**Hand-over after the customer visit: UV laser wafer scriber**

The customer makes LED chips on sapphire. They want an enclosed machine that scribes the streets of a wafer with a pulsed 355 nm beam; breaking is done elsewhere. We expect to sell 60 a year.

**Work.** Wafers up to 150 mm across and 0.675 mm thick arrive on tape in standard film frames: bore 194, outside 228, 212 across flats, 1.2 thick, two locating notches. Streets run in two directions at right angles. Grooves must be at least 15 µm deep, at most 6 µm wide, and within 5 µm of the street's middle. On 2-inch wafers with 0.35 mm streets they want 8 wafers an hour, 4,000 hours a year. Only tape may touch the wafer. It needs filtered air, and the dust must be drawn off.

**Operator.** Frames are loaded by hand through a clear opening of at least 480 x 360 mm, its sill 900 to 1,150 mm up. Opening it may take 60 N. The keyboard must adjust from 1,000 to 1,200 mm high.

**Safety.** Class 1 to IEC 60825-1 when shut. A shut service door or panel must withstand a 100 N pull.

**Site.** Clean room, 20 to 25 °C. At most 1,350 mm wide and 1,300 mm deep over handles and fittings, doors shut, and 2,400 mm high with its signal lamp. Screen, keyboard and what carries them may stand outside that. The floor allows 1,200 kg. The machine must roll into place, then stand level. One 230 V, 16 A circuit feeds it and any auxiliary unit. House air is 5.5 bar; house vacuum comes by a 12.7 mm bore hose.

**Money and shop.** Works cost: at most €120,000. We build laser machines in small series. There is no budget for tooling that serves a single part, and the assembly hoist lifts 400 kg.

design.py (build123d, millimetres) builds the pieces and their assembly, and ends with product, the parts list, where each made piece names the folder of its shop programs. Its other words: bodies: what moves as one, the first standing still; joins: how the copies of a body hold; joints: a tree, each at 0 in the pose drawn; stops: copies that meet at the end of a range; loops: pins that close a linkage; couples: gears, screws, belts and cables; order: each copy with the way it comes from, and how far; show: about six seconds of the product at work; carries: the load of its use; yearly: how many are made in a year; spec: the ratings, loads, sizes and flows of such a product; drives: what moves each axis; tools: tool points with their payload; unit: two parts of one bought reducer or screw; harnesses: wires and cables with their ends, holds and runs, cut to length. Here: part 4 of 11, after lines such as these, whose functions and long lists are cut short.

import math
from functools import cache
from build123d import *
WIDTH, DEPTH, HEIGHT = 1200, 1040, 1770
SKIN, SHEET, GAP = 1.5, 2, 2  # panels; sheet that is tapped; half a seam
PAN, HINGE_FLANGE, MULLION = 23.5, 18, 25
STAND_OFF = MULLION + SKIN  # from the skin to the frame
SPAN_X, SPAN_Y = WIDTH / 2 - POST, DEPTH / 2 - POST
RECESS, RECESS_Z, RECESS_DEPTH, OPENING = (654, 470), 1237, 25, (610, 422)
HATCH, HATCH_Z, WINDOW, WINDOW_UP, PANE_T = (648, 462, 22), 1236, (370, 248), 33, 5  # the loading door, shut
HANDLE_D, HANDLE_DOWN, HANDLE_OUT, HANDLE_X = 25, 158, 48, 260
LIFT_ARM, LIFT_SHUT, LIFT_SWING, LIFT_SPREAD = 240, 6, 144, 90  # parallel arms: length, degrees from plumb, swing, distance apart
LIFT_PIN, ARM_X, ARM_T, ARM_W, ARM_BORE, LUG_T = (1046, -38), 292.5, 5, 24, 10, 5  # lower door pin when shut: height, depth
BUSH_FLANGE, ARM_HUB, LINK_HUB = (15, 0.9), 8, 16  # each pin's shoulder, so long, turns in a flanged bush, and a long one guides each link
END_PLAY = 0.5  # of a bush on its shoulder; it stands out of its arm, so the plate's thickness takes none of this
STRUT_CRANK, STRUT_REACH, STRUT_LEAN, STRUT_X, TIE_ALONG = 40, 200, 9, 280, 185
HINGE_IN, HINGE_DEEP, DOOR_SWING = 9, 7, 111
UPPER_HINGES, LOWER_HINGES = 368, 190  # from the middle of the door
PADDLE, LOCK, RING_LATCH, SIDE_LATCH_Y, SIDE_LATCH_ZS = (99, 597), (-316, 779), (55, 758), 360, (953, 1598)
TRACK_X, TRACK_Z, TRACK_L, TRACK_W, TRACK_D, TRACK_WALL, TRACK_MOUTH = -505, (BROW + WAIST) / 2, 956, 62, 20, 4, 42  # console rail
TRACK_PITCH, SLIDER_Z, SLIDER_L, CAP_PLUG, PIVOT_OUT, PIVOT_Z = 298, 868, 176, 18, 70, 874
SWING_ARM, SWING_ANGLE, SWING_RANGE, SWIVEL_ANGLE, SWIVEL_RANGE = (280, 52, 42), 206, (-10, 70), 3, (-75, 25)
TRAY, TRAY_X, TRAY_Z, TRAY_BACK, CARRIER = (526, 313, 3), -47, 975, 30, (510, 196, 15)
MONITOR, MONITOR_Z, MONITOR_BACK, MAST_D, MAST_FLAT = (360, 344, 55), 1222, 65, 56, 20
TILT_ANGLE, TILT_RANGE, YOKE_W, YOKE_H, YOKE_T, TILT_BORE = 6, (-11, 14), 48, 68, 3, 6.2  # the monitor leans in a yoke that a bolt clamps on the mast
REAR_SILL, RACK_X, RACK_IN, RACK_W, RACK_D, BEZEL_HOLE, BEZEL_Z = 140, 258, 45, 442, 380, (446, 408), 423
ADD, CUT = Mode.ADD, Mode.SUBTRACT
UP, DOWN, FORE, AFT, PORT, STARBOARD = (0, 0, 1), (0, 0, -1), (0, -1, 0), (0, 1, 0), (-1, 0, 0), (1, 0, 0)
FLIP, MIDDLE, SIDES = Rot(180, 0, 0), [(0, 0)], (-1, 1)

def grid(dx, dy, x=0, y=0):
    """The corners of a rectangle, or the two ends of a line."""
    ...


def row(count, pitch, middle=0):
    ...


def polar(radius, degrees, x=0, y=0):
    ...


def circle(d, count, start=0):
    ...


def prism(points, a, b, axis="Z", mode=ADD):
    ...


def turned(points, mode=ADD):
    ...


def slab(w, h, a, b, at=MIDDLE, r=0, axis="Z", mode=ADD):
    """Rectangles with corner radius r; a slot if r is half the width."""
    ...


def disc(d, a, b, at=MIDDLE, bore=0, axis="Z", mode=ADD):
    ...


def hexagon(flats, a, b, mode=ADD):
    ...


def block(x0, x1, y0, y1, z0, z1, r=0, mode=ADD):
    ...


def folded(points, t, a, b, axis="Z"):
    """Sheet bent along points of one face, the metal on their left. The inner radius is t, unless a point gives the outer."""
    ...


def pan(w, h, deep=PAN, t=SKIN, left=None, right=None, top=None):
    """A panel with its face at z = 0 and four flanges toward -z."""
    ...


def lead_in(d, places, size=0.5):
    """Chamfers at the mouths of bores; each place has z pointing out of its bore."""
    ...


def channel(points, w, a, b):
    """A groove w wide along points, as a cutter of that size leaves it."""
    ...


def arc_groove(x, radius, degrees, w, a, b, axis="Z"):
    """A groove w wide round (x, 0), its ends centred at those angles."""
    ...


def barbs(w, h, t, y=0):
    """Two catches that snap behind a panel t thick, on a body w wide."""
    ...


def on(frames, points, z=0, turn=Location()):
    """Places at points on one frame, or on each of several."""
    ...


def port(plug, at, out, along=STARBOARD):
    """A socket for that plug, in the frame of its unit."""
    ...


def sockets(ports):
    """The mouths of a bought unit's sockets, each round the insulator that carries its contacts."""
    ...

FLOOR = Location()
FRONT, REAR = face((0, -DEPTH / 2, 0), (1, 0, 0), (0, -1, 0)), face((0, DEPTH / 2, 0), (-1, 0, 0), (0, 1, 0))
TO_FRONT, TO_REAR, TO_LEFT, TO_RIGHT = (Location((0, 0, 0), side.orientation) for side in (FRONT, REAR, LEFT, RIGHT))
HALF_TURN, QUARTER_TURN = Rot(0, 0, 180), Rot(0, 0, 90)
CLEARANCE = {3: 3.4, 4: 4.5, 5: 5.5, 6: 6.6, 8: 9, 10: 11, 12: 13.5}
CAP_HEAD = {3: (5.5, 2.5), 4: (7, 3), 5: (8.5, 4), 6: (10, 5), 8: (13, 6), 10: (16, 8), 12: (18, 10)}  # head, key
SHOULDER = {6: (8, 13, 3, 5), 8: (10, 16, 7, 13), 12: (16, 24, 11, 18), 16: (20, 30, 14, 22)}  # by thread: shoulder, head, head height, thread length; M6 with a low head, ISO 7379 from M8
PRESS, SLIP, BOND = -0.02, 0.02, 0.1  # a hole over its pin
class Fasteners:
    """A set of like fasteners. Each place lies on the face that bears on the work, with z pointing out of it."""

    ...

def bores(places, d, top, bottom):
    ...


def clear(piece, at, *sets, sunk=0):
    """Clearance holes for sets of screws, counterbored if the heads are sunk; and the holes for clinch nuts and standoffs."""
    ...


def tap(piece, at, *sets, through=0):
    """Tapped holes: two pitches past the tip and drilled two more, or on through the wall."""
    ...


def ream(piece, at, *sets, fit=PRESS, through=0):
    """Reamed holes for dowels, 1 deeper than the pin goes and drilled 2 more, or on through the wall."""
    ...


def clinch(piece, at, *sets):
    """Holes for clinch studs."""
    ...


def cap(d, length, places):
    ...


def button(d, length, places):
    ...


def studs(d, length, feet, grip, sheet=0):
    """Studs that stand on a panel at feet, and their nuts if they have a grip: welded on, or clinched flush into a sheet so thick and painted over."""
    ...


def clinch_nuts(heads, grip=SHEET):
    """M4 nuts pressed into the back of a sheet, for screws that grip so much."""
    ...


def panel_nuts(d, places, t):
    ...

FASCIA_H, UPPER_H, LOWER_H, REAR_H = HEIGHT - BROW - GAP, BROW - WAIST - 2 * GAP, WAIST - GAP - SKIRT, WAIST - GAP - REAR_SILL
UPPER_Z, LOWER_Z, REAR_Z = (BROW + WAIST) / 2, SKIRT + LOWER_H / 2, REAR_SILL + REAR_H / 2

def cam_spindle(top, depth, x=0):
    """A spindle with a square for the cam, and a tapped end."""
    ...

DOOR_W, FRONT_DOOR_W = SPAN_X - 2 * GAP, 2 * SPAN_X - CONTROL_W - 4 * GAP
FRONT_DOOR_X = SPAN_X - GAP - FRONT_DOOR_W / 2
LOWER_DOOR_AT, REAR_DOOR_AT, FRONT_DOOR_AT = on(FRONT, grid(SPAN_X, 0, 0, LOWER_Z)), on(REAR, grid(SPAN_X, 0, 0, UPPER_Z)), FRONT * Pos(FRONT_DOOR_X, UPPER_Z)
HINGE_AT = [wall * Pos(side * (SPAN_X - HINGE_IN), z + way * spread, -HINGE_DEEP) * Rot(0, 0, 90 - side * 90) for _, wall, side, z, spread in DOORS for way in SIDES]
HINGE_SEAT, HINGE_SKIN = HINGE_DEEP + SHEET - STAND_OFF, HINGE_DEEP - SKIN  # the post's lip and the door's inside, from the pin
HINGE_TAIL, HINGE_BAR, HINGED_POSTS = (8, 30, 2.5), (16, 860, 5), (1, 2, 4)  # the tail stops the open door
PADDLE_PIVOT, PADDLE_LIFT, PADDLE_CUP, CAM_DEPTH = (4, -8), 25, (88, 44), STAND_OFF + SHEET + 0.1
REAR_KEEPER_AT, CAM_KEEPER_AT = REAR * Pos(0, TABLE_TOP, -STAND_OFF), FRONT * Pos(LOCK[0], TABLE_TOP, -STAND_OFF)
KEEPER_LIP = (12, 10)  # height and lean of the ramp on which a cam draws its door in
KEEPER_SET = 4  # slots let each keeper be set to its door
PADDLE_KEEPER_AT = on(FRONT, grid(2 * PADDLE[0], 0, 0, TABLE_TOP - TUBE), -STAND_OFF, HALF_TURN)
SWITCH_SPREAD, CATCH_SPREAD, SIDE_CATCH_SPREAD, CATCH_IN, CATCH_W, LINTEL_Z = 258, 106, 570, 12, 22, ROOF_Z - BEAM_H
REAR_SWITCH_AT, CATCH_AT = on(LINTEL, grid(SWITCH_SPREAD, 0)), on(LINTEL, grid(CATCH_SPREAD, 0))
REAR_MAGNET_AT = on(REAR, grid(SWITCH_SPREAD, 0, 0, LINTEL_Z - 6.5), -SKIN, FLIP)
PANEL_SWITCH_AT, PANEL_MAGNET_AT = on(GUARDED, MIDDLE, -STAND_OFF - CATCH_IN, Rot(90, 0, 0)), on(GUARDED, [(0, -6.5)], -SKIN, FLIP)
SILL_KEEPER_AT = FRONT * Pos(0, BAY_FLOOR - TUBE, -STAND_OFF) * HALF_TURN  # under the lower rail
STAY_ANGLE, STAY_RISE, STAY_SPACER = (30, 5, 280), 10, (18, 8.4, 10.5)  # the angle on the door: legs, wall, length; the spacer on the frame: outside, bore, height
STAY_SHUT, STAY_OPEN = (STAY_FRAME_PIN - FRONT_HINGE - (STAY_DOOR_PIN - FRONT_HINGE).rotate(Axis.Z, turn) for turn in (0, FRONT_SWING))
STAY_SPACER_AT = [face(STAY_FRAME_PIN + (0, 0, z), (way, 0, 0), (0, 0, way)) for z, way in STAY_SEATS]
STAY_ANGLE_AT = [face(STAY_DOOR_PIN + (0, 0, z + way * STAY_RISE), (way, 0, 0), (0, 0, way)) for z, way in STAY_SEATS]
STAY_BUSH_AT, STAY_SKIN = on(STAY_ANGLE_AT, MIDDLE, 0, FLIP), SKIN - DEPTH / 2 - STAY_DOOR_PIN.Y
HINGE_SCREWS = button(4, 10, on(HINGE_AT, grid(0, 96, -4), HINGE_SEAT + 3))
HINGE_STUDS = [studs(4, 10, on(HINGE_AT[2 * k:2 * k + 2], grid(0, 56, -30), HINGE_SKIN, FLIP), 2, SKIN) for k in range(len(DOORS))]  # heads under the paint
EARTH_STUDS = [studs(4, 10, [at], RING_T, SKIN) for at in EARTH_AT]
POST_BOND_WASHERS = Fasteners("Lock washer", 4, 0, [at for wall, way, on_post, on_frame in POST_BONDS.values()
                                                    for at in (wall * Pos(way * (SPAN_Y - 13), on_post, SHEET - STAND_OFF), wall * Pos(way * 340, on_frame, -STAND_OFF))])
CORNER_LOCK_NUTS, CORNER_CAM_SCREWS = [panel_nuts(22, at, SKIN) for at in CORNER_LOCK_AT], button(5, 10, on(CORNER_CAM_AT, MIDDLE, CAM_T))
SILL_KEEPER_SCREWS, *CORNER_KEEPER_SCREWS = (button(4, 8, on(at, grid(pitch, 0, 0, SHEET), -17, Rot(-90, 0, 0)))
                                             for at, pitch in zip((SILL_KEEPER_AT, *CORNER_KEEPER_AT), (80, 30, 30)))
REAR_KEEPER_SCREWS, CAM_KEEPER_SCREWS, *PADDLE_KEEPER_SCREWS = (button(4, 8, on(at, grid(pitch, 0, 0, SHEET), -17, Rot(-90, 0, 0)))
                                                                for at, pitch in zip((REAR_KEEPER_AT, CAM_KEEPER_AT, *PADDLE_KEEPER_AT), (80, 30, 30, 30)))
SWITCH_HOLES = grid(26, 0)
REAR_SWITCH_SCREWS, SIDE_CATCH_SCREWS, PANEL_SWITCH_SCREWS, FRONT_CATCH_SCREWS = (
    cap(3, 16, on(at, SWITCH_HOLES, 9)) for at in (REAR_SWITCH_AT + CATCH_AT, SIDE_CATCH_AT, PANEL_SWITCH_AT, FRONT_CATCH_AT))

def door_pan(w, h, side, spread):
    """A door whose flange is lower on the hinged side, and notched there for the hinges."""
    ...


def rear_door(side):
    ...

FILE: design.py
def make_right_rear_door():
    return rear_door(1)


def make_front_door():
    with BuildPart() as p:
        door_pan(FRONT_DOOR_W, UPPER_H, 1, UPPER_HINGES)
        slab(*RECESS, -SKIN, 0, [(-FRONT_DOOR_X, RECESS_Z - UPPER_Z)], r=1, mode=CUT)
        disc(22.3, -SKIN, 0, [(LOCK[0] - FRONT_DOOR_X, LOCK[1] - UPPER_Z)], mode=CUT)
        panel_holes(FRONT_DOOR_AT, CORNER_LOCK_NUTS[4])
        clinch(p, FRONT_DOOR_AT, HINGE_STUDS[4], EARTH_STUDS[4], MAGNET_STUDS, STAY_STUDS)
    return p.part


@cache
def make_door_stay():
    with BuildPart() as p:
        shut, length, slot = STAY_SHUT.length, STAY_OPEN.length, STAY_SPACER[1]
        slab(length + ARM_W + 4, ARM_W, 0, ARM_T, [(length / 2 + 2, 0)], r=ARM_W / 2)
        channel([(shut - 5, 0), (length - (slot - SHOULDER[6][0]) / 2, 0)], slot, 0, ARM_T)
        disc(ARM_BORE, 0, ARM_T, mode=CUT)
    return p.part


@cache
def make_stay_angle():
    with BuildPart() as p:  # spreads the stay's pull along the door's skin
        leg, t, length = STAY_ANGLE
        prism([(STAY_SKIN + y, -z) for y, z in ((0, 0), (0, leg), (t, leg), (t, t), (leg, t), (leg, 0))], -length / 2, length / 2, "X")
        clear(p, STAY_ANGLE_AT, STAY_STUDS[0])
        tap(p, STAY_ANGLE_AT, STAY_PIVOTS, through=1)
    return p.part


@cache
def make_stay_spacer():
    with BuildPart() as p:
        disc(STAY_SPACER[0], 0, STAY_SPACER[2], bore=STAY_SPACER[1])
    return p.part


@cache
def make_hinge_frame_leaf():
    with BuildPart() as p:
        reach, _, t = HINGE_TAIL
        block(-12, 4, -54, 54, HINGE_SEAT, HINGE_SEAT + 3, r=3)
        for a, b in ((-40, -21.1), (21.1, 40)):
            prism([(-4, HINGE_SEAT), (-1, HINGE_SEAT), (-1, t / 2 + 2), (-reach, t / 2 + 2), (-reach, 0), (-4, -6)], a, b, "Y")
            disc(8.4, a, b, axis="Y")
        block(-reach, -4.5, -22, 22, t / 2, t / 2 + 2)
        disc(4, -22, 22, axis="Y")
        clear(p, HINGE_AT[0], HINGE_SCREWS)
    return p.part


@cache
def make_hinge_door_leaf():
    with BuildPart() as p:
        block(-40, -6, -38, 38, HINGE_SKIN - 2, HINGE_SKIN, r=2)
        block(-8, 0, -21, 21, HINGE_SKIN - 2, HINGE_SKIN)
        disc(8.4, -21, 21, axis="Y")
        with Locations(Rot(0, -DOOR_SWING, 0) * Pos(-HINGE_TAIL[0] / 2, 0)):
            Box(*HINGE_TAIL)
        disc(4.06, -21, 21, axis="Y", mode=CUT)
        clear(p, HINGE_AT[0], HINGE_STUDS[0][0])
    return p.part


@cache
def make_paddle_housing():
    with BuildPart() as p:
        with BuildSketch() as bezel:
            with BuildLine():
                corners = [(-59, -34), (-59, 34), (59, 34), (59, -34)]
                for a, b, bow in zip(corners, corners[1:] + corners[:1], (2, 4, 2, 4)):
                    SagittaArc(a, b, bow)
            make_face()
            fillet(bezel.vertices(), 10)
        extrude(amount=6, dir=UP)
        fillet(p.edges().group_by(Axis.Z)[-1], 4)
        prism([(10, 5), (10, 10, 2), (20, 10, 20), (32, 5)], -40, 40, "X")  # the brow over the paddle
        slab(*PADDLE_CUP, -20, 0, [(0, -6)], r=3)
        barbs(PADDLE_CUP[0], 16, SKIN, -6)
        slab(80, 34, -18, 6, [(0, -7)], r=3, mode=CUT)
        block(-6.5, 6.5, -10, 10, -20, -12, mode=CUT)
        disc(4.06, -42.1, 42.1, [PADDLE_PIVOT], axis="X", mode=CUT)
    return p.part


@cache
def make_paddle():
    with BuildPart() as p:
        prism([(7, -11, 2), (7, -4, 2), (-3, -4), (-5, 2, 2), (-16, 2, 3), (-16, -6, 3), (-2, -11)], -36, 36, "X")
        disc(4, -42, 42, [PADDLE_PIVOT], axis="X")
        prism([(6, -10), (1, -10), (1, -CAM_DEPTH - 9), (16, -CAM_DEPTH - 9), (22, -CAM_DEPTH - 1), (22, -CAM_DEPTH), (6, -CAM_DEPTH)], -6, 6, "X")  # hook
    return p.part


@cache
def make_ring_latch_cup():
    with BuildPart() as p:
        turned([(7.03, -16), (31.5, -16), (31.5, 0), (39.5, 0), (38, 3.5, 2), (30, 4, 2), (29.5, -3.5), (20, -6), (20, -13), (7.03, -13)])
    return p.part


@cache
def make_ring_latch_handle():
    with BuildPart() as p:
        prism([(-23, 23, 18), (-23, -6, 8), (-13, -10, 2), (-13, -24, 6), (13, -24, 6), (13, -10, 2), (23, -6, 8), (23, 23, 18)], -3, 3)
        prism([(-18, 18, 13), (-18, -2, 5), (-8, -6, 3), (-8, -19, 3), (8, -19, 3), (8, -6, 3), (18, -2, 5), (18, 18, 13)], -3, 3, mode=CUT)
        block(-6, 6, -8, 21, -3, 1, r=5)
        block(-6, 6, -8, 17, -12.95, -3, r=5)
        disc(24, -12.95, -9)
        disc(18, -18, -16.05)
        cam_spindle(-12, CAM_DEPTH)
    return p.part


@cache
def make_lock_barrel():
    with BuildPart() as p:
        turned([(7.03, -18), (11, -18), (11, 0), (14.5, 0), (12.5, 4), (9.05, 4), (9.05, 0), (7.03, 0)])
    return p.part


@cache
def make_lock_plug():
    with BuildPart() as p:
        disc(18, 0.05, 4)
        disc(18, -20, -18.05)
        cam_spindle(1, CAM_DEPTH)
        slab(2, 10, -6, 4, mode=CUT)
    return p.part


def keeper(w, high, at, screws, lips=()):
    with BuildPart() as p:
        folded([*((high + up, up * math.tan(math.radians(lean))) for up, lean in lips), (high, 0), (0, 0), (0, -25)], SHEET, -w / 2, w / 2, "X")
        holes = [(place.position.X, place.position.Z) for place in screws.within(p.part, at)]
        slab(CLEARANCE[4], CLEARANCE[4] + KEEPER_SET, 0, SHEET, holes, r=CLEARANCE[4] / 2, axis="Y", mode=CUT)
    return p.part


def make_rear_keeper():
    return keeper(140, 24, REAR_KEEPER_AT, REAR_KEEPER_SCREWS, [KEEPER_LIP])


@cache
def make_cam_keeper():
    return keeper(46, 40, CAM_KEEPER_AT, CAM_KEEPER_SCREWS, [KEEPER_LIP])


def make_sill_keeper():
    return keeper(140, 24, SILL_KEEPER_AT, SILL_KEEPER_SCREWS, [KEEPER_LIP])


@cache
def make_paddle_keeper():
    return keeper(46, 16, PADDLE_KEEPER_AT, PADDLE_KEEPER_SCREWS[0])


@cache
def make_door_switch():
    with BuildPart() as p:
        slab(38, 18, 0, 13, r=2)
        clear(p, REAR_SWITCH_AT, REAR_SWITCH_SCREWS, sunk=4)
    return p.part


@cache
def make_door_catch():
    with BuildPart() as p:
        slab(50, CATCH_W, 0, 4, r=2)
        slab(36, CATCH_W, 4, 13, r=2)
        clear(p, CATCH_AT, REAR_SWITCH_SCREWS, sunk=4)
    return p.part


@cache
def make_catch_strike():
    with BuildPart() as p:
        under = MULLION + CATCH_IN - CATCH_W / 2 - SKIN
        folded([(-44, 0), (-22, 0), (-22, under), (20, under)], SKIN, -10, 10, "Y")
    return p.part


@cache
def make_coded_magnet():
    with BuildPart() as p:  # works a door switch
        turned([(2, 0), (6.5, 0), (6.5, 22, 1), (0, 22), (0, 8), (2, 8)])
        slab(4, 13, 0, 6, grid(15, 0), mode=CUT)
    return p.part


@cache
def make_light_seal():
    with BuildPart() as p:  # a hollow D, squeezed by a fifth
        high, wall, half = 2.5 * GAP, 1.2, UPPER_H / 2 - 2 * SKIN
        prism([(0, -5), (high, -5, 3.5), (high, 5, 3.5), (0, 5)], -half, half, "Y")
        prism([(wall, wall - 5), (high - wall, wall - 5, 3.5 - wall), (high - wall, 5 - wall, 3.5 - wall), (wall, 5 - wall)], -half, half, "Y", CUT)
    return p.part


# ================================================================ loading door, on parallel arms
def swung(start, length, degrees):
    """(height, depth) reached from start along an arm that stands so many degrees out from plumb."""
    return polar(length, 180 - degrees, *start)


LIFT_OPEN = LIFT_SHUT + LIFT_SWING
CHORD = 90 + LIFT_SHUT + LIFT_SWING / 2  # the two arms stand apart along the door's way, so they never pass dead centre
ARM_PIVOT = swung(LIFT_PIN, -LIFT_ARM, LIFT_SHUT)
LINK_PIVOT = swung(ARM_PIVOT, LIFT_SPREAD, CHORD)
ARM_END, LINK_END = swung(ARM_PIVOT, LIFT_ARM, LIFT_OPEN), swung(LINK_PIVOT, LIFT_ARM, LIFT_OPEN)
STRUT_TOP, STRUT_END = swung(ARM_PIVOT, -STRUT_REACH, STRUT_LEAN), swung(ARM_PIVOT, -STRUT_CRANK, LIFT_OPEN)  # past centre when shut
STRUT_ANGLE = math.degrees(math.atan2(STRUT_END[1] - STRUT_TOP[1], STRUT_TOP[0] - STRUT_END[0]))
ARM_STOP = swung(ARM_PIVOT, -(ARM_W + CAP_HEAD[6][0]) / 2 / math.sin(math.radians(CHORD - LIFT_OPEN)), CHORD)


def linkage(x, point, degrees=0):
    """A frame at a pin of the linkage, with -y along the arm."""
    return FRONT * Pos(x, *point) * Rot(-degrees, 0, 0)


def pins(x, points, way):
    """Places on both sides, heads outward (1) or inward (-1)."""
    return [linkage(side * x, point) * Rot(0, 90 * side * way, 0) for side in SIDES for point in points]


RECESS_AT = FRONT * Pos(0, RECESS_Z, -RECESS_DEPTH - SKIN) * Rot(0, 180, 0)
HATCH_AT = FRONT * Pos(0, HATCH_Z + ARM_END[0] - LIFT_PIN[0], ARM_END[1] - LIFT_PIN[1])
PANE_AT = HATCH_AT * Pos(0, WINDOW_UP, -SKIN) * FLIP
PANE_FRAME_AT, PANE_LAP = PANE_AT * Pos(0, 0, PANE_T), 22
PANE_STRIP, STRIP_STUDS = 290, (row(3, 130), row(2, WINDOW[1] - 10))
STRIP_SEAT_AT = [on(PANE_FRAME_AT, grid(0, WINDOW[1] + PANE_LAP)), on(PANE_FRAME_AT, grid(WINDOW[0] + PANE_LAP, 0), turn=QUARTER_TURN)]
OUTER_FLANGE_X, INNER_FLANGE_X = ARM_X + ARM_T + BUSH_FLANGE[1], ARM_X - BUSH_FLANGE[1]
PIVOT_X, LUG_X = OUTER_FLANGE_X + END_PLAY / 2, INNER_FLANGE_X - END_PLAY / 2
ARM_BUSH_AT = pins(OUTER_FLANGE_X, [ARM_PIVOT], 1) + pins(INNER_FLANGE_X, [ARM_END], -1) + pins(INNER_FLANGE_X, [LINK_END], -1)
LINK_BUSH_AT = pins(OUTER_FLANGE_X, [LINK_PIVOT], 1)
PIVOT_PLATE_AT = [linkage(side * PIVOT_X, ARM_PIVOT) for side in SIDES]
LUG_AT = [linkage(side * LUG_X, ARM_END) for side in SIDES]
ARM_AT, LINK_AT = ([linkage(side * (ARM_X + ARM_T / 2), pivot, LIFT_OPEN) for side in SIDES] for pivot in (ARM_PIVOT, LINK_PIVOT))
TIE_BAR_AT = linkage(0, ARM_PIVOT, LIFT_OPEN) * Pos(0, -TIE_ALONG, -5)
STRUT_AT, STRUT_ROD_AT = ([linkage(side * STRUT_X, point, STRUT_ANGLE) * Rot(0, 90 - side * 90, 0) for side in SIDES] for point in (STRUT_TOP, STRUT_END))
HANDLE_AT = HATCH_AT * Pos(0, -HANDLE_DOWN, HANDLE_OUT)
HANDLE_BRACKET_AT = on(HATCH_AT, grid(2 * HANDLE_X, 0, 0, -HANDLE_DOWN))
HATCH_BUMPER_AT = on(FRONT, grid(OPENING[0] - 40, 0, 0, HATCH_Z + HATCH[1] / 2 - 4.5), -RECESS_DEPTH, FLIP)
HATCH_SWITCHES = grid(470, 0, 0, OPENING[1] / 2 + 11)
HATCH_SWITCH_AT, HATCH_MAGNET_AT = on(RECESS_AT, HATCH_SWITCHES), on(HATCH_AT * Pos(0, -1), HATCH_SWITCHES, -SKIN, FLIP)
DOOR_SWITCH_AT, MAGNET_AT = REAR_SWITCH_AT + HATCH_SWITCH_AT + PANEL_SWITCH_AT, REAR_MAGNET_AT + HATCH_MAGNET_AT + PANEL_MAGNET_AT
MAGNET_HOSTS = ("Left rear door-1", "Right rear door-1", "Loading door-1", "Loading door-1", "Front door-1", "Upper side panel-1", "Upper side panel-2")

ARM_PIVOTS, LINK_PIVOTS = (Fasteners("Shoulder screw", 6, length, pins(PIVOT_X - length, [pivot], -1)) for length, pivot in ((ARM_HUB, ARM_PIVOT), (LINK_HUB, LINK_PIVOT)))
ARM_PINS = Fasteners("Shoulder screw", 6, ARM_HUB, pins(LUG_X + ARM_HUB, [ARM_END, LINK_END], 1))
STRUT_PIVOTS, STRUT_PINS = Fasteners("Shoulder screw", 6, 25, pins(PIVOT_X - 25, [STRUT_TOP], -1)), Fasteners("Shoulder screw", 6, 20, pins(ARM_X - 20, [STRUT_END], -1))
ARM_STOPS = cap(6, 6, pins(PIVOT_X, [ARM_STOP], -1))
TIE_BAR_SCREWS = button(4, 12, [TIE_BAR_AT * Pos(side * (ARM_X + ARM_T), y) * Rot(0, 90 * side, 0) for side in SIDES for y in row(2, 16)])
LUG_STUDS = studs(4, 12, [at * Pos(-side * 20, y, -LIFT_PIN[1] - SKIN) * FLIP for side, at in zip(SIDES, LUG_AT) for y in (0, 88)], LUG_T)
PANE_STUDS = studs(4, 12, [at * Pos(x, 0, -PANE_T) for seats, xs in zip(STRIP_SEAT_AT, STRIP_STUDS) for at in seats for x in xs], PANE_T + SKIN)
SWITCH_STUDS, MAGNET_STUDS = studs(3, 15, on(HATCH_SWITCH_AT, SWITCH_HOLES), 9, SKIN), studs(4, 8, MAGNET_AT, None, SKIN)
HANDLE_SCREWS = button(5, 12, on(HATCH_AT, [(side * (HANDLE_X - x), y - HANDLE_DOWN) for side in SIDES for x, y in ((16, 20), (41, 29))], 4))
HANDLE_NUTS = Fasteners("Nut", 5, 0, HANDLE_SCREWS.along(-4 - SKIN, FLIP))
BAR_SCREWS = button(6, 16, [HANDLE_AT * Pos(side * HANDLE_X, 0) * Rot(0, 90 * side, 0) for side in SIDES])
STAY_PIVOTS, STAY_PINS = (Fasteners("Shoulder screw", 6, length, on(at, MIDDLE, length)) for at, length in ((STAY_ANGLE_AT, ARM_HUB), (STAY_SPACER_AT, STAY_RISE + ARM_T + 1)))
STAY_STUDS = studs(4, 12, [at * Pos(x, STAY_SKIN, -18) * TO_REAR for at in STAY_ANGLE_AT for x in row(4, 80)], STAY_ANGLE[1], SKIN)


def make_recess_frame():
    with BuildPart() as p:
        pan(RECESS[0] + 2 * SKIN, RECESS[1] + 2 * SKIN, RECESS_DEPTH)
        slab(*OPENING, -SKIN, 0, r=2, mode=CUT)
        slab(14, 9, -SKIN, 0, HATCH_SWITCHES, r=2, mode=CUT)  # the switches sense through these
        clinch(p, RECESS_AT, SWITCH_STUDS)
    return p.part


def make_loading_door():
    with BuildPart() as p:
        pan(*HATCH)
        slab(*WINDOW, -SKIN, 0, [(0, WINDOW_UP)], r=1, mode=CUT)
        clear(p, HATCH_AT, HANDLE_SCREWS)
        clinch(p, HATCH_AT, MAGNET_STUDS)
    return p.part


def make_window():
    with BuildPart() as p:  # amber filter sheet, OD 6 at 355 nm
        slab(WINDOW[0] + 2 * PANE_LAP, WINDOW[1] + 2 * PANE_LAP, 0, PANE_T, r=4)
        clear(p, PANE_AT, PANE_STUDS[0])
    return p.part


def window_strip(holes):
    with BuildPart() as p:
        slab(PANE_STRIP, PANE_LAP, 0, SKIN, r=2)
        slab(14, CLEARANCE[4], 0, SKIN, [(x, 0) for x in holes], r=CLEARANCE[4] / 2, mode=CUT)
    return p.part


@cache
def make_level_window_strip():
    return window_strip(STRIP_STUDS[0])


@cache
def make_upright_window_strip():
    return window_strip(STRIP_STUDS[1])


def make_handle_bar():
    with BuildPart() as p:
        disc(HANDLE_D, 4 - HANDLE_X, HANDLE_X - 4, axis="X")
        tap(p, HANDLE_AT, BAR_SCREWS)
    return p.part


def handle_bracket(side):
    with BuildPart() as p:
        tip, low = HANDLE_OUT + HANDLE_D / 2, -HANDLE_D / 2
        folded([(-52, 0), (0, 0), (0, tip)], 4, low, 38, "Y")
        prism([(low, 0), (38, 0), (38, 22, 4), (10, tip, 9), (low, tip, 12)], -52, 0, "X", Mode.INTERSECT)
        clear(p, HANDLE_BRACKET_AT[1], HANDLE_SCREWS, BAR_SCREWS)
        if side < 0:
            mirror(about=Plane.YZ, mode=Mode.REPLACE)
    return p.part


def make_left_handle_bracket():
    return handle_bracket(-1)


def make_right_handle_bracket():
    return handle_bracket(1)


def pivot_plate(side):
    with BuildPart() as p:
        foot, top = -RECESS_DEPTH - SKIN - ARM_PIVOT[1], STRUT_REACH + 14
        folded([(28, foot), (0, foot), (0, -46)], LUG_T, -70, top, "Y")
        prism([(-70, foot), (-70, -24, 8), (top - 40, -46, 30), (top, -46, 10), (top, foot)], 0, 28, "X", Mode.INTERSECT)
        tap(p, PIVOT_PLATE_AT[1], ARM_PIVOTS, LINK_PIVOTS, STRUT_PIVOTS, ARM_STOPS, through=LUG_T)
        if side < 0:
            mirror(about=Plane.YZ, mode=Mode.REPLACE)
    return p.part


def make_left_pivot_plate():
    return pivot_plate(-1)


def make_right_pivot_plate():
    return pivot_plate(1)


def door_lug(side):
    with BuildPart() as p:
        foot, (y, z) = -LIFT_PIN[1] - SKIN, swung((0, 0), LIFT_SPREAD, CHORD)
        folded([(0, -10), (0, foot), (-30, foot)], LUG_T, -11, y + 11, "Y")
        prism([(-11, foot), (-11, -10, 8), (10, -10, 8), (y + 11, z - 10, 8), (y + 11, foot)], -30, 0, "X", Mode.INTERSECT)
        tap(p, LUG_AT[1], ARM_PINS, through=LUG_T)
        clear(p, LUG_AT[1], LUG_STUDS[0])
        if side < 0:
            mirror(about=Plane.YZ, mode=Mode.REPLACE)
    return p.part


def make_left_door_lug():
    return door_lug(-1)


def make_right_door_lug():
    return door_lug(1)


@cache
def make_lift_arm():
    with BuildPart() as p:
        tail = 58  # meets the stop when the door is up
        slab(LIFT_ARM + tail + ARM_W, ARM_W, -ARM_T / 2, ARM_T / 2, [((tail - LIFT_ARM) / 2, 0)], r=ARM_W / 2, axis="X")
        disc(ARM_BORE, -ARM_T, ARM_T, [(0, 0), (-LIFT_ARM, 0)], axis="X", mode=CUT)
        disc(6, -ARM_T, ARM_T, [(STRUT_CRANK, 0)], axis="X", mode=CUT)
        clear(p, ARM_AT[1], TIE_BAR_SCREWS)
    return p.part


@cache
def make_lift_link():
    with BuildPart() as p:
        slab(LIFT_ARM + 17, 17, -ARM_T / 2, ARM_T / 2, [(-LIFT_ARM / 2, 0)], r=8.5, axis="X")
        disc(ARM_BORE, -ARM_T, ARM_T, [(0, 0), (-LIFT_ARM, 0)], axis="X", mode=CUT)
    return p.part


def flanged_bush(shoulder):
    """A bush for a shoulder screw so long, the face of its flange at z = 0."""
    with BuildPart() as p:
        disc(ARM_BORE - 2 * PRESS, END_PLAY - shoulder, 0)
        disc(BUSH_FLANGE[0], -BUSH_FLANGE[1], 0)
        disc(SHOULDER[6][0] + SLIP, -shoulder, 0, mode=CUT)
    return p.part


@cache
def make_arm_bush():
    return flanged_bush(ARM_PIVOTS.length)


@cache
def make_link_bush():
    return flanged_bush(LINK_HUB)


def make_tie_bar():
    with BuildPart() as p:
        slab(2 * ARM_X, 30, -5, 5)
        tap(p, TIE_BAR_AT, TIE_BAR_SCREWS)
    return p.part


@cache
def make_gas_spring_barrel():
    with BuildPart() as p:
        disc(15, -130, -10, axis="Y")
        disc(8, -10, -5, axis="Y")
        disc(15, PIVOT_X - 24.8 - STRUT_X, PIVOT_X - 0.2 - STRUT_X, bore=SHOULDER[6][0] + SLIP, axis="X")
        disc(6.06, -130, -14, axis="Y", mode=CUT)
    return p.part


@cache
def make_gas_spring_rod():
    with BuildPart() as p:
        disc(6, 5, 140, axis="Y")
        disc(15, ARM_X - 19.8 - STRUT_X, ARM_X - 0.2 - STRUT_X, bore=SHOULDER[6][0] + SLIP, axis="X")
    return p.part


# ================================================================ operator's console
TRACK_AT, SLIDER_AT = FRONT * Pos(TRACK_X, TRACK_Z), FRONT * Pos(TRACK_X, SLIDER_Z)
TRACK_CAP_AT = [TRACK_AT * turn * Pos(0, TRACK_L / 2) for turn in (HALF_TURN, FLOOR)]
CONSOLE_RANGE = [TRACK_Z - SLIDER_Z + side * (TRACK_L / 2 - CAP_PLUG - SLIDER_L / 2) for side in SIDES]
SLIDER_FACE, KNUCKLE_H, THRUST_T, SWING_BOLT = TRACK_D + 6, 44, 2, 30
PIVOT_SEAT, PIVOT_POCKET = 10, 38  # a pivot's shoulder stands so deep in a reamed seat, and its head in a pocket so wide
STOP_PIN, STOP_PIN_IN, STOP_PIN_R, STOP_GROOVE = (8, 24), 18, 20, 9  # a pin in a groove ends each turn
CLAMP_LEVER_AT = SLIDER_AT * Pos(10, 74, TRACK_WALL)
KNUCKLE_AT = Pos(TRACK_X, -DEPTH / 2 - PIVOT_OUT, PIVOT_Z)
SWING_ARM_AT = KNUCKLE_AT * Pos(0, 0, THRUST_T) * Rot(0, 0, SWING_ANGLE)
MAST_Z = PIVOT_Z + SWING_ARM[2] + 2 * THRUST_T
MAST_H = MONITOR_Z + 30 - MAST_Z
MAST_AT = KNUCKLE_AT * Pos(*polar(SWING_ARM[0], SWING_ANGLE), MAST_Z - PIVOT_Z) * Rot(0, 0, SWIVEL_ANGLE)
SWIVEL_PIN, TILT_PIN = polar(-STOP_PIN_R, SWING_ANGLE - SWIVEL_ANGLE), (0, MONITOR_Z - MAST_Z - STOP_PIN_R)
STOP_PIN_AT = [KNUCKLE_AT * Pos(*polar(STOP_PIN_R, SWING_ANGLE), -STOP_PIN_IN), MAST_AT * Pos(*SWIVEL_PIN, STOP_PIN_IN) * FLIP, MAST_AT * Pos(YOKE_W / 2 - STOP_PIN_IN, *TILT_PIN) * TO_RIGHT]
STOP_PIN_HOLE = [(STOP_PIN[0] + PRESS, STOP_PIN_IN), (STOP_PIN[0] - 0.2, STOP_PIN_IN + 2)]  # reamed and drilled: diameter, depth
PIVOT_BUSH, WAVE_T, PIN_PLAY = (20, 23, 25), 1.5, 1.3  # a wave washer under each pivot's head keeps the console where it is put
PIVOT_GRIP, THRUST_WASHER = SWING_BOLT - THRUST_T - WAVE_T, (31, 20.5)
PIVOT_BUSH_AT = [SWING_ARM_AT, SWING_ARM_AT * Pos(SWING_ARM[0], 0, SWING_ARM[2]) * FLIP]
TRAY_BRACKET_T, TRAY_BRACKET_AT = 6, MAST_AT * Pos(0, -MAST_FLAT, TRAY_Z - 2 * TRAY[2] - MAST_Z)
TRAY_AT = MAST_AT * Pos(TRAY_X, -TRAY_BACK, TRAY_Z - MAST_Z)
CARRIER_AT = TRAY_AT * Pos(18, -122, -TRAY[2])
MONITOR_BRACKET_AT = MAST_AT * Pos(0, 0, MONITOR_Z - MAST_Z) * TO_FRONT * Rot(-TILT_ANGLE, 0, 0)
YOKE_AT = [MONITOR_BRACKET_AT, MONITOR_BRACKET_AT * HALF_TURN]
MONITOR_AT, VESA = MONITOR_BRACKET_AT * Pos(0, 0, MONITOR_BACK), grid(100, 100)
KEYBOARD_AT, MOUSE_PAD_AT = TRAY_AT * Pos(-100, -128), TRAY_AT * Pos(158, -144)
MOUSE_AT = MOUSE_PAD_AT * Pos(8, -18, 1)
KEYBOARD, KEY, KEY_SLOPE = (326, 168, 13), 19, 5  # the case, with its height in front
KEY_ROWS = [(1.25, 1, 1, 1.25, 5, 1.25, 1.25, *[1] * 4), (2.25, *[1] * 10, 1.75, 1, 1), (1.75, *[1] * 11, 2.25, 1), (1.5, *[1] * 12, 1.5, 1), (*[1] * 13, 2, 1), [1] * 16]
MONITOR_PORTS = {name: port(plug, (x, y, 0), DOWN) for name, plug, x, y in (
    ("video in", "D-sub 15", 60, 100), ("usb in", "USB-B", 105, 100), ("power in", "barrel", 25, 100), ("mouse", "USB-A", 105, -100), ("keyboard", "USB-A", -85, -100))}

TRACK_SCREWS = button(6, 20, on(TRACK_AT, [(0, y) for y in row(4, TRACK_PITCH)], TRACK_WALL))
TRACK_CAP_SCREWS = cap(4, 20, on(TRACK_CAP_AT, [(0, -CAP_PLUG / 2)], 10.5))  # through rail and panel into the mullion
KNUCKLE_SCREWS = cap(6, 20, on(SLIDER_AT, grid(24, 22, 0, PIVOT_Z - KNUCKLE_H / 2 - SLIDER_Z), SLIDER_FACE - 10, FLIP))
SWING_PIVOT = Fasteners("Shoulder screw", 16, SWING_BOLT + PIVOT_SEAT, on(KNUCKLE_AT, MIDDLE, SWING_BOLT))
MAST_PIVOT = Fasteners("Shoulder screw", 16, SWING_BOLT + PIVOT_SEAT, on(MAST_AT, MIDDLE, -SWING_BOLT, FLIP))
TRAY_BRACKET_PITCH, TRAY_BRACKET_FIT = 24, 0.06  # its holes are reamed so much over the dowels, which takes up their pitch
TRAY_BRACKET_SCREWS = button(6, 16, on(TRAY_BRACKET_AT * TO_FRONT, grid(TRAY_BRACKET_PITCH, 0, 0, -20), TRAY_BRACKET_T))
TRAY_BRACKET_DOWELS = Fasteners("Dowel", 6, 16, on(TRAY_BRACKET_AT * TO_FRONT, grid(TRAY_BRACKET_PITCH, 0, 0, -33), TRAY_BRACKET_T))  # 150 N on the tray's end shears each with 2.1 kN
TRAY_STUDS = studs(5, 20, on(TRAY_BRACKET_AT, grid(170, 90, -40, -145), TRAY[2], FLIP), TRAY[2] + TRAY_BRACKET_T, TRAY[2])
TILT_BOLT, VESA_SCREWS = cap(6, 65, [MONITOR_BRACKET_AT * Pos(YOKE_W / 2 + YOKE_T, 0) * Rot(0, 90, 0)]), button(4, 10, on(MONITOR_AT, VESA, -YOKE_T, FLIP))
TILT_NUT = Fasteners("Lock nut", 6, 0, TILT_BOLT.along(-YOKE_W - 2 * YOKE_T, FLIP))


def make_console_rail():
    with BuildPart() as p:
        x, lip = TRACK_W / 2, TRACK_D - TRACK_WALL
        half = [(x, 0, 1), (x, TRACK_D, 5), (TRACK_MOUTH / 2, TRACK_D, 1), (TRACK_MOUTH / 2, lip, 1), (x - TRACK_WALL, lip, 1), (x - TRACK_WALL, TRACK_WALL, 1)]
        prism(half + [(-u, v, r) for u, v, r in half[::-1]], -TRACK_L / 2, TRACK_L / 2, "Y")
        disc(CLEARANCE[6], 0, TRACK_WALL, [(0, y) for y in row(3, TRACK_PITCH, 119)], mode=CUT)
        clear(p, TRACK_AT, TRACK_SCREWS, TRACK_CAP_SCREWS)
    return p.part


@cache
def make_rail_cap():
    with BuildPart() as p:
        prism([(-TRACK_W / 2, 0), (TRACK_W / 2, 0), (TRACK_W / 2, 8, 6), (-TRACK_W / 2, 8, 6)], 0, TRACK_D)
        block(-20, 20, -CAP_PLUG, 0, TRACK_WALL, TRACK_D - TRACK_WALL - 1)
        clear(p, TRACK_CAP_AT, TRACK_CAP_SCREWS, sunk=5)
    return p.part


def make_console_slider():
    with BuildPart() as p:
        tongue, neck, lip = TRACK_W / 2 - TRACK_WALL - 1.5, TRACK_MOUTH / 2 - 0.15, TRACK_D - TRACK_WALL
        half = [(tongue, 9), (tongue, lip), (neck, lip), (neck, TRACK_D + 0.3), (30, TRACK_D + 0.3), (30, SLIDER_FACE)]
        prism(half + [(-u, v) for u, v in half[::-1]], -SLIDER_L / 2, SLIDER_L / 2, "Y")
        bores([SLIDER_AT.inverse() * CLAMP_LEVER_AT], 8, SLIDER_FACE, 0)
        clear(p, SLIDER_AT, KNUCKLE_SCREWS, sunk=7)
    return p.part


def make_clamp_lever():
    with BuildPart() as p:
        turned([(0, 0), (4, 0), (4, 25), (7, 25), (8, 44, 2), (0, 44)])
        prism([(4, 34), (52, 44, 2), (52, 50, 2), (4, 43)], -4, 4, "Y")
    return p.part


def make_knuckle():
    with BuildPart() as p:
        back = PIVOT_OUT - SLIDER_FACE
        prism([(-26, back), (-26, -26, 25), (26, -26, 25), (26, back)], -KNUCKLE_H, 0)
        for d, deep in STOP_PIN_HOLE:
            disc(d, -deep, 0, [polar(STOP_PIN_R, SWING_ANGLE)], mode=CUT)
        disc(PIVOT_BUSH[0], -PIVOT_SEAT, 0, mode=CUT)
        tap(p, KNUCKLE_AT, KNUCKLE_SCREWS, SWING_PIVOT)
    return p.part

def make_swing_arm():
    with BuildPart() as p:
        length, w, h = SWING_ARM
        slab(length + w, w, 0, h, [(length / 2, 0)], r=w / 2)
        fillet(p.edges().group_by(Axis.Z)[-1], 3)
        slab(length - 70, w - 12, 0, h - 6, [(length / 2, 0)], r=11, mode=CUT)
        disc(PIVOT_BUSH[1], 0, h, [(0, 0), (length, 0)], mode=CUT)
        disc(PIVOT_POCKET, PIVOT_GRIP, h, mode=CUT)
        disc(PIVOT_POCKET, 0, h - PIVOT_GRIP, [(length, 0)], mode=CUT)
        lead_in(PIVOT_BUSH[1], [FLIP, Pos(length, 0, h)])
        arc_groove(0, STOP_PIN_R, (PIN_PLAY - SWING_RANGE[1], -PIN_PLAY - SWING_RANGE[0]), STOP_GROOVE, 0, 5)
        arc_groove(length, STOP_PIN_R, (180 + PIN_PLAY + SWIVEL_RANGE[0], 180 - PIN_PLAY + SWIVEL_RANGE[1]), STOP_GROOVE, h - 5, h)
    return p.part


@cache
def make_pivot_bush():
    with BuildPart() as p:
        bore, outside, length = PIVOT_BUSH
        disc(outside + 0.06, 0, length, bore=bore + 0.03)
    return p.part


@cache
def make_wave_washer():
    with BuildPart() as p:
        disc(30, 0, WAVE_T, bore=21)  # the room that its three waves take as fitted
    return p.part


@cache
def make_thrust_washer():
    with BuildPart() as p:
        disc(THRUST_WASHER[0], 0, THRUST_T, bore=THRUST_WASHER[1])
    return p.part


@cache
def make_stop_pin():
    with BuildPart() as p:
        disc(4, 0, 16)
    return p.part


@cache
def make_console_stop_pin():
    with BuildPart() as p:
        disc(STOP_PIN[0], 0, STOP_PIN[1])
    return p.part


def make_pivot_cap():
    with BuildPart() as p:
        r = PIVOT_POCKET / 2
        turned([(0, 0.4), (r - 1.5, 0.4), (r - 1.5, -7), (r - 0.4, -7), (r + 0.2, -5.5), (r + 0.2, 0), (22, 0), (21, 1.5), (0, 2)])
    return p.part


def make_console_mast():
    with BuildPart() as p:
        pivot = MONITOR_Z - MAST_Z
        disc(MAST_D, 0, MAST_H)
        block(-MAST_D / 2, MAST_D / 2, -MAST_D / 2, -MAST_FLAT, 4, MAST_H, mode=CUT)
        slab(MAST_D - YOKE_W, MAST_D, pivot - YOKE_H / 2 - 8, MAST_H, grid(MAST_D, 0), mode=CUT)
        disc(TILT_BORE, -MAST_D / 2, MAST_D / 2, [(0, pivot)], axis="X", mode=CUT)
        for d, deep in STOP_PIN_HOLE:
            disc(d, 0, deep, [SWIVEL_PIN], mode=CUT)
            disc(d, YOKE_W / 2 - deep, YOKE_W / 2, [TILT_PIN], axis="X", mode=CUT)
        disc(PIVOT_BUSH[0], 0, PIVOT_SEAT, mode=CUT)
        ream(p, MAST_AT, TRAY_BRACKET_DOWELS)
        tap(p, MAST_AT, TRAY_BRACKET_SCREWS, MAST_PIVOT)
    return p.part


def make_tray_bracket():
    with BuildPart() as p:
        neck, left, right, reach, drop = 50, -150, 70, -215, -44
        folded([(0, drop), (0, 0, TRAY_BRACKET_T + 8), (reach, 0)], TRAY_BRACKET_T, left, right, "X")
        prism([(-neck, 0), (-neck, -36, 20), (left, -90, 20), (left, reach, 10), (right, reach, 10), (right, -70, 20), (neck, -36, 20), (neck, 0)], drop, 0, mode=Mode.INTERSECT)
        ream(p, TRAY_BRACKET_AT, TRAY_BRACKET_DOWELS, fit=TRAY_BRACKET_FIT, through=1)
        clear(p, TRAY_BRACKET_AT, TRAY_BRACKET_SCREWS, TRAY_STUDS[0])
    return p.part


def make_tray_carrier():
    with BuildPart() as p:  # stiffens the tray
        (w, d, deep), t = CARRIER, TRAY[2]
        folded([(w / 2, -deep), (w / 2, 0), (-w / 2, 0), (-w / 2, -deep)], t, 2 * t - d / 2, d / 2, "Y")
        folded([(0, 0), (-d / 2, 0), (-d / 2, -deep)], t, 2 * t - w / 2, w / 2 - 2 * t, "X")
        clear(p, CARRIER_AT, TRAY_STUDS[0])
    return p.part


def make_keyboard_tray():
    with BuildPart() as p:
        w, d, t = TRAY
        bow, lip, loop = 28, 31, 194
        with BuildSketch(Plane.XY.offset(-t)) as plan:
            with BuildLine():
                Polyline((-w / 2, bow - d), (-w / 2, -20), (w / 2, -20), (w / 2, bow - d))
                ThreePointArc((w / 2, bow - d), (0, -d), (-w / 2, bow - d))
            make_face()
            fillet(plan.vertices().group_by(Axis.Y)[0], 20)
        extrude(amount=t)
        for side in SIDES:  # two upright loops that the cables pass
            x = side * (w - loop) / 2
            folded([(-20, -t), (0, -t), (0, 8)], t, x - loop / 2, x + loop / 2, "X")
            prism([(x - loop / 2, 8), (x + loop / 2, 8), (x + loop / 2, lip, 20), (x - loop / 2, lip, 20)], -t, 0, "Y")
            slab(124, 16, -t, 0, [(x + side * 23, 17)], r=8, axis="Y", mode=CUT)
            slab(42, 16, -t, 0, [(x - side * 66, 17)], r=8, axis="Y", mode=CUT)
        disc(6, -t, 0, [(x, -226) for x in row(3, 246)], mode=CUT)
        clinch(p, TRAY_AT, TRAY_STUDS)
    return p.part


@cache
def make_monitor_bracket():
    with BuildPart() as p:  # one cheek of the yoke, on two holes of VESA 100
        x, y, z, tail, edge = YOKE_W / 2, YOKE_H / 2, MONITOR_BACK, -18, 60
        folded([(edge, z), (x, z), (x, tail)], YOKE_T, -edge, edge, "Y")
        half = [(y, tail, 16), (y, 20, 10), (edge, z - 16, 6), (edge, z)]
        prism(half + [(-u, *rest) for u, *rest in half[::-1]], x, edge, "X", Mode.INTERSECT)
        slab(2 * edge, 2 * edge, tail, z, r=6, mode=Mode.INTERSECT)
        disc(TILT_BORE, x, x + YOKE_T, axis="X", mode=CUT)
        arc_groove(0, STOP_PIN_R, [180 + TILT_ANGLE + end - side * PIN_PLAY for side, end in zip(SIDES, TILT_RANGE)], STOP_GROOVE, 0, x + YOKE_T, "X")
        clear(p, MONITOR_BRACKET_AT, VESA_SCREWS)
    return p.part


SCREEN, SCREEN_UP, SCREEN_LAP = (332, 270), 18, 2  # the glass goes on under the bezel, with as much room round it


def make_monitor():
    with BuildPart() as p:
        w, h, d = MONITOR
        slab(w, h, d - 24, d, r=10)
        fillet(p.edges().group_by(Axis.Z)[-1], 3)
        with BuildSketch():
            RectangleRounded(w - 110, h - 110, 20)
        with BuildSketch(Plane.XY.offset(d - 24)):
            RectangleRounded(w - 40, h - 40, 20)
        loft()
        slab(*SCREEN, d - 5, d, [(0, SCREEN_UP)], mode=CUT)
        slab(*(side + 4 * SCREEN_LAP for side in SCREEN), d - 5, d - 2.7, [(0, SCREEN_UP)], mode=CUT)
        slab(w - 16, 28, d - 0.6, d, [(0, 22 - h / 2)], r=3, mode=CUT)  # the loudspeakers' grille
        slab(92, 2, d - 3, d, [(x, y) for x in row(2, 230) for y in row(5, 4.5, 22 - h / 2)], mode=CUT)
        slab(22, 6, d - 1, d + 1.5, [(x, 28 - h / 2) for x in row(5, 24)], r=2)
        sockets(MONITOR_PORTS)
        disc(4, 0, 10, VESA, mode=CUT)
    return p.part


def make_screen():
    with BuildPart() as p:
        slab(*(side + 2 * SCREEN_LAP for side in SCREEN), 0, 2)
    return p.part


def make_keyboard():
    with BuildPart() as p:
        (w, d, front), rise = KEYBOARD, KEYBOARD[1] * math.tan(math.radians(KEY_SLOPE))
        prism([(-d / 2, 0, 3), (d / 2, 0, 3), (d / 2, front + rise, 3), (-d / 2, front, 4)], -w / 2, w / 2, "X")
        fillet(p.edges().group_by(Axis.X)[0] + p.edges().group_by(Axis.X)[-1], 2.5)
        with BuildSketch(Pos(0, 0, front + rise / 2) * Rot(KEY_SLOPE, 0, 0) * Pos(0, 0, -1)):
            for y, keys in zip(row(len(KEY_ROWS), KEY, -14), KEY_ROWS):
                for k, wide in enumerate(keys):
                    with Locations((KEY * (sum(keys[:k]) + (wide - sum(keys)) / 2), y)):
                        Rectangle(wide * KEY - 1, KEY - 1)
        extrude(amount=7, taper=18)
    return p.part


def make_mouse_pad():
    with BuildPart() as p:
        slab(168, 232, 0, 1, r=6)
    return p.part


def make_mouse():
    with BuildPart() as p:
        for z, a, b, y in ((0, 32, 54, 0), (9, 35, 57, 0), (20, 33, 52, -2), (29, 27, 41, -6), (35, 17, 26, -9), (37, 8, 12, -10)):
            with BuildSketch(Pos(0, y, z)):
                Ellipse(a, b)
        loft()
        block(-0.5, 0.5, 0, 60, 14, 40, mode=CUT)  # seams of the two buttons
        block(-36, 36, -1, 0, 24, 40, mode=CUT)
        disc(18, -3, 3, [(26, 26)], axis="X")
    return p.part


# ================================================================ services panel
REAR_W, REAR_FLANGE = SPAN_X - GAP, 22
UTILITY_X = -GAP - REAR_W / 2
UTILITY_AT, BEZEL_AT = REAR * Pos(UTILITY_X, REAR_Z), REAR * Pos(-UTILITY_X, REAR_Z)
GAUGE_AT, REGULATOR_AT, AIR_INLET_AT, VACUUM_INLET_AT, NETWORK_AT = on(REAR, [(-386, 479), (-386, 387), (-410, 305), (-363, 305), (-243, 228)])
WATER_AT, FLOWMETER_AT = on(REAR, [(-410, 228), (-363, 228)]), on(REAR, [(-280, 402), (-207, 402)])
FLOWMETER, FLOW_PORTS, FLOAT_SEAT = (33, 222, 32), grid(0, 176), -72
LINER_AT = [REAR * Pos(RACK_X - 1, BEZEL_Z, -SKIN) * turn for turn in (FLOOR, HALF_TURN)]
CLEAT, REAR_HOOKS = 22, (160, 654)
CLEAT_AT = on(REAR, [(GAP + SKIN + CLEAT / 2, z) for z in row(2, REAR_H - 2 * SKIN - CLEAT, REAR_Z)], -STAND_OFF)

UTILITY_SPACERS = Fasteners("Spacer", 5, MULLION, on(REAR, [(-51, 193), (-51, 642)], -SKIN))
UTILITY_SCREWS = button(5, 10, UTILITY_SPACERS.along(SKIN))
REAR_PANEL_SCREWS = button(4, 6, [REAR * Pos(side * (SPAN_X - SKIN), z, -13) * Rot(0, -90 * side, 0) for side in SIDES for z in REAR_HOOKS])
POST_NUTS = [clinch_nuts(REAR_PANEL_SCREWS.along(-SKIN)[k:k + 2] + POST_BOND_WASHERS.places[::2][k:k + 2], 0) for k in (0, 2)]
CLEAT_SCREWS = cap(5, 25, on(CLEAT_AT, [(4, 0)], CLEAT - 6))
BEZEL_SCREWS = button(4, 6, [at * Pos(-3, side * (CLEAT / 2 + SKIN), 12) * Rot(-90 * side, 0, 0) for side, at in zip(SIDES, CLEAT_AT)])  # from below, and from above with the door open
GAUGE_NUT, VACUUM_NUT, WATER_NUTS = panel_nuts(63, GAUGE_AT, SKIN), panel_nuts(30, VACUUM_INLET_AT, SKIN), panel_nuts(16, WATER_AT, SKIN)
AIR_NUTS = panel_nuts(12, [AIR_INLET_AT, *on(FLOWMETER_AT, FLOW_PORTS)], SKIN)
REGULATOR_NUT = Fasteners("Panel nut", 30, 0, [REGULATOR_AT])


def panel_holes(at, *nuts):
    """Holes for the threaded necks that those nuts hold."""
    for each in nuts:
        bores([at.inverse() * place for place in each.places], each.d + 0.3, 3, -3)


def hook_slots(side):
    """Open slots in the outer flange, which slide under the screws on the post."""
    x = side * REAR_W / 2
    slab(CLEARANCE[4], 28, x - 2, x + 2, [(z - REAR_Z, -24) for z in REAR_HOOKS], r=3, axis="X", mode=CUT)


def make_services_panel():
    with BuildPart() as p:
        pan(REAR_W, REAR_H, REAR_FLANGE)
        panel_holes(UTILITY_AT, GAUGE_NUT, VACUUM_NUT, WATER_NUTS, AIR_NUTS, REGULATOR_NUT)
        disc(6, -SKIN, 0, [(x - UTILITY_X, 546 - REAR_Z) for x in (-386, -280, -207)], mode=CUT)
        with Locations(UTILITY_AT.inverse() * NETWORK_AT):
            Box(15.2, 18.2, 4, mode=CUT)
        clear(p, UTILITY_AT, UTILITY_SCREWS)
        hook_slots(-1)
    return p.part


def make_vacuum_gauge():
    with BuildPart() as p:
        turned([(2, -40), (6, -40), (6, -26), (30, -26), (30, -14), (31.5, -14), (31.5, 0), (38, 0), (36, 7, 3), (32, 7), (32, 5.5), (31, 5.5), (31, 2), (1, 2), (1, 5), (0, 5), (0, -28), (2, -28)])
    return p.part


def make_gauge_dial():
    with BuildPart() as p:
        disc(61.8, 2, 3, bore=4)
        with Locations((0, 0, 3)), PolarLocations(26, 21, -45, 270, endpoint=True):
            Box(5, 0.7, 0.6, mode=CUT)
    return p.part


def make_gauge_needle():
    with BuildPart() as p:
        disc(7, 3, 5)
        prism([(-14, -2.5), (27, -0.4), (27, 0.4), (-14, 2.5)], 4, 5)
        disc(2, 3, 5, mode=CUT)
    return p.part


def make_gauge_glass():
    with BuildPart() as p:
        disc(64, 0, 1.2)
    return p.part


def make_vacuum_regulator():
    with BuildPart() as p:
        slab(42, 42, -52, -SKIN, r=6)
        disc(30, -SKIN, 10)
        disc(10, 10, 34)
        block(4, 5, -5, 5, 22, 34, mode=CUT)  # the flat that its knob turns
        disc(4, -21, 21, [(0, -38)], axis="X", mode=CUT)
        disc(3, -52, -38, mode=CUT)  # to the gauge
    return p.part


def make_regulator_knob():
    with BuildPart() as p:
        turned([(4.95, 11), (20, 11), (19, 46, 3), (15, 46), (15, 45), (0, 45), (0, 34), (4.95, 34)])
        block(4, 5, -4, 4, 23, 34)
        disc(3, 24, 46, circle(40, 18), mode=CUT)
    return p.part


def bulkhead(d, flats, nose, bore, latch=0):
    """A coupling with a hexagon on the panel, a threaded neck behind it, and the nose's outline (r, z) in front."""
    with BuildPart() as p:
        hexagon(flats, 0, 6)
        turned([(0, -22), (d / 2 - 1, -22), (d / 2 - 1, -14), (d / 2, -14), (d / 2, 3), *nose, (0, nose[-1][1])])
        if latch:  # the thumb latch of a quick coupling, so wide
            r, tip = max(r for r, _ in nose), nose[-1][1]
            block(-latch / 2, latch / 2, -r - 1.5, r + 3, tip - 4, tip - 3)
            block(-latch / 2, latch / 2, r + 2, r + 3, tip - 12, tip - 3)
        disc(bore, -10, nose[-1][1], mode=CUT)
        lead_in(bore, [Pos(0, 0, nose[-1][1])], bore / 4)
        disc(min(bore, 6), -22, -10, mode=CUT)
    return p.part


def make_air_inlet():
    return bulkhead(12, 19, [(6, 14), (4, 16), (4, 19), (5.5, 20), (5.5, 23), (4, 24), (4, 29)], 4.5)


def make_vacuum_inlet():
    return bulkhead(30, 38, [(17, 3), (17, 22), (20, 22), (20, 34), (17, 36)], 12.7, 18)


@cache
def make_water_coupling():
    return bulkhead(16, 21, [(9, 3), (9, 12), (10, 12), (10, 19)], 6.4, 13)


def snap_socket(w, h, proud, deep, t, mouth):
    """A socket that snaps into a cut-out w by h."""
    with BuildPart() as p:
        slab(w + 3, h + 3, 0, proud, r=1.5)
        slab(w, h, -deep, 0)
        barbs(w, h / 2, t)
        slab(*mouth[0], proud - 12, proud, mouth[1], mode=CUT)
    return p.part
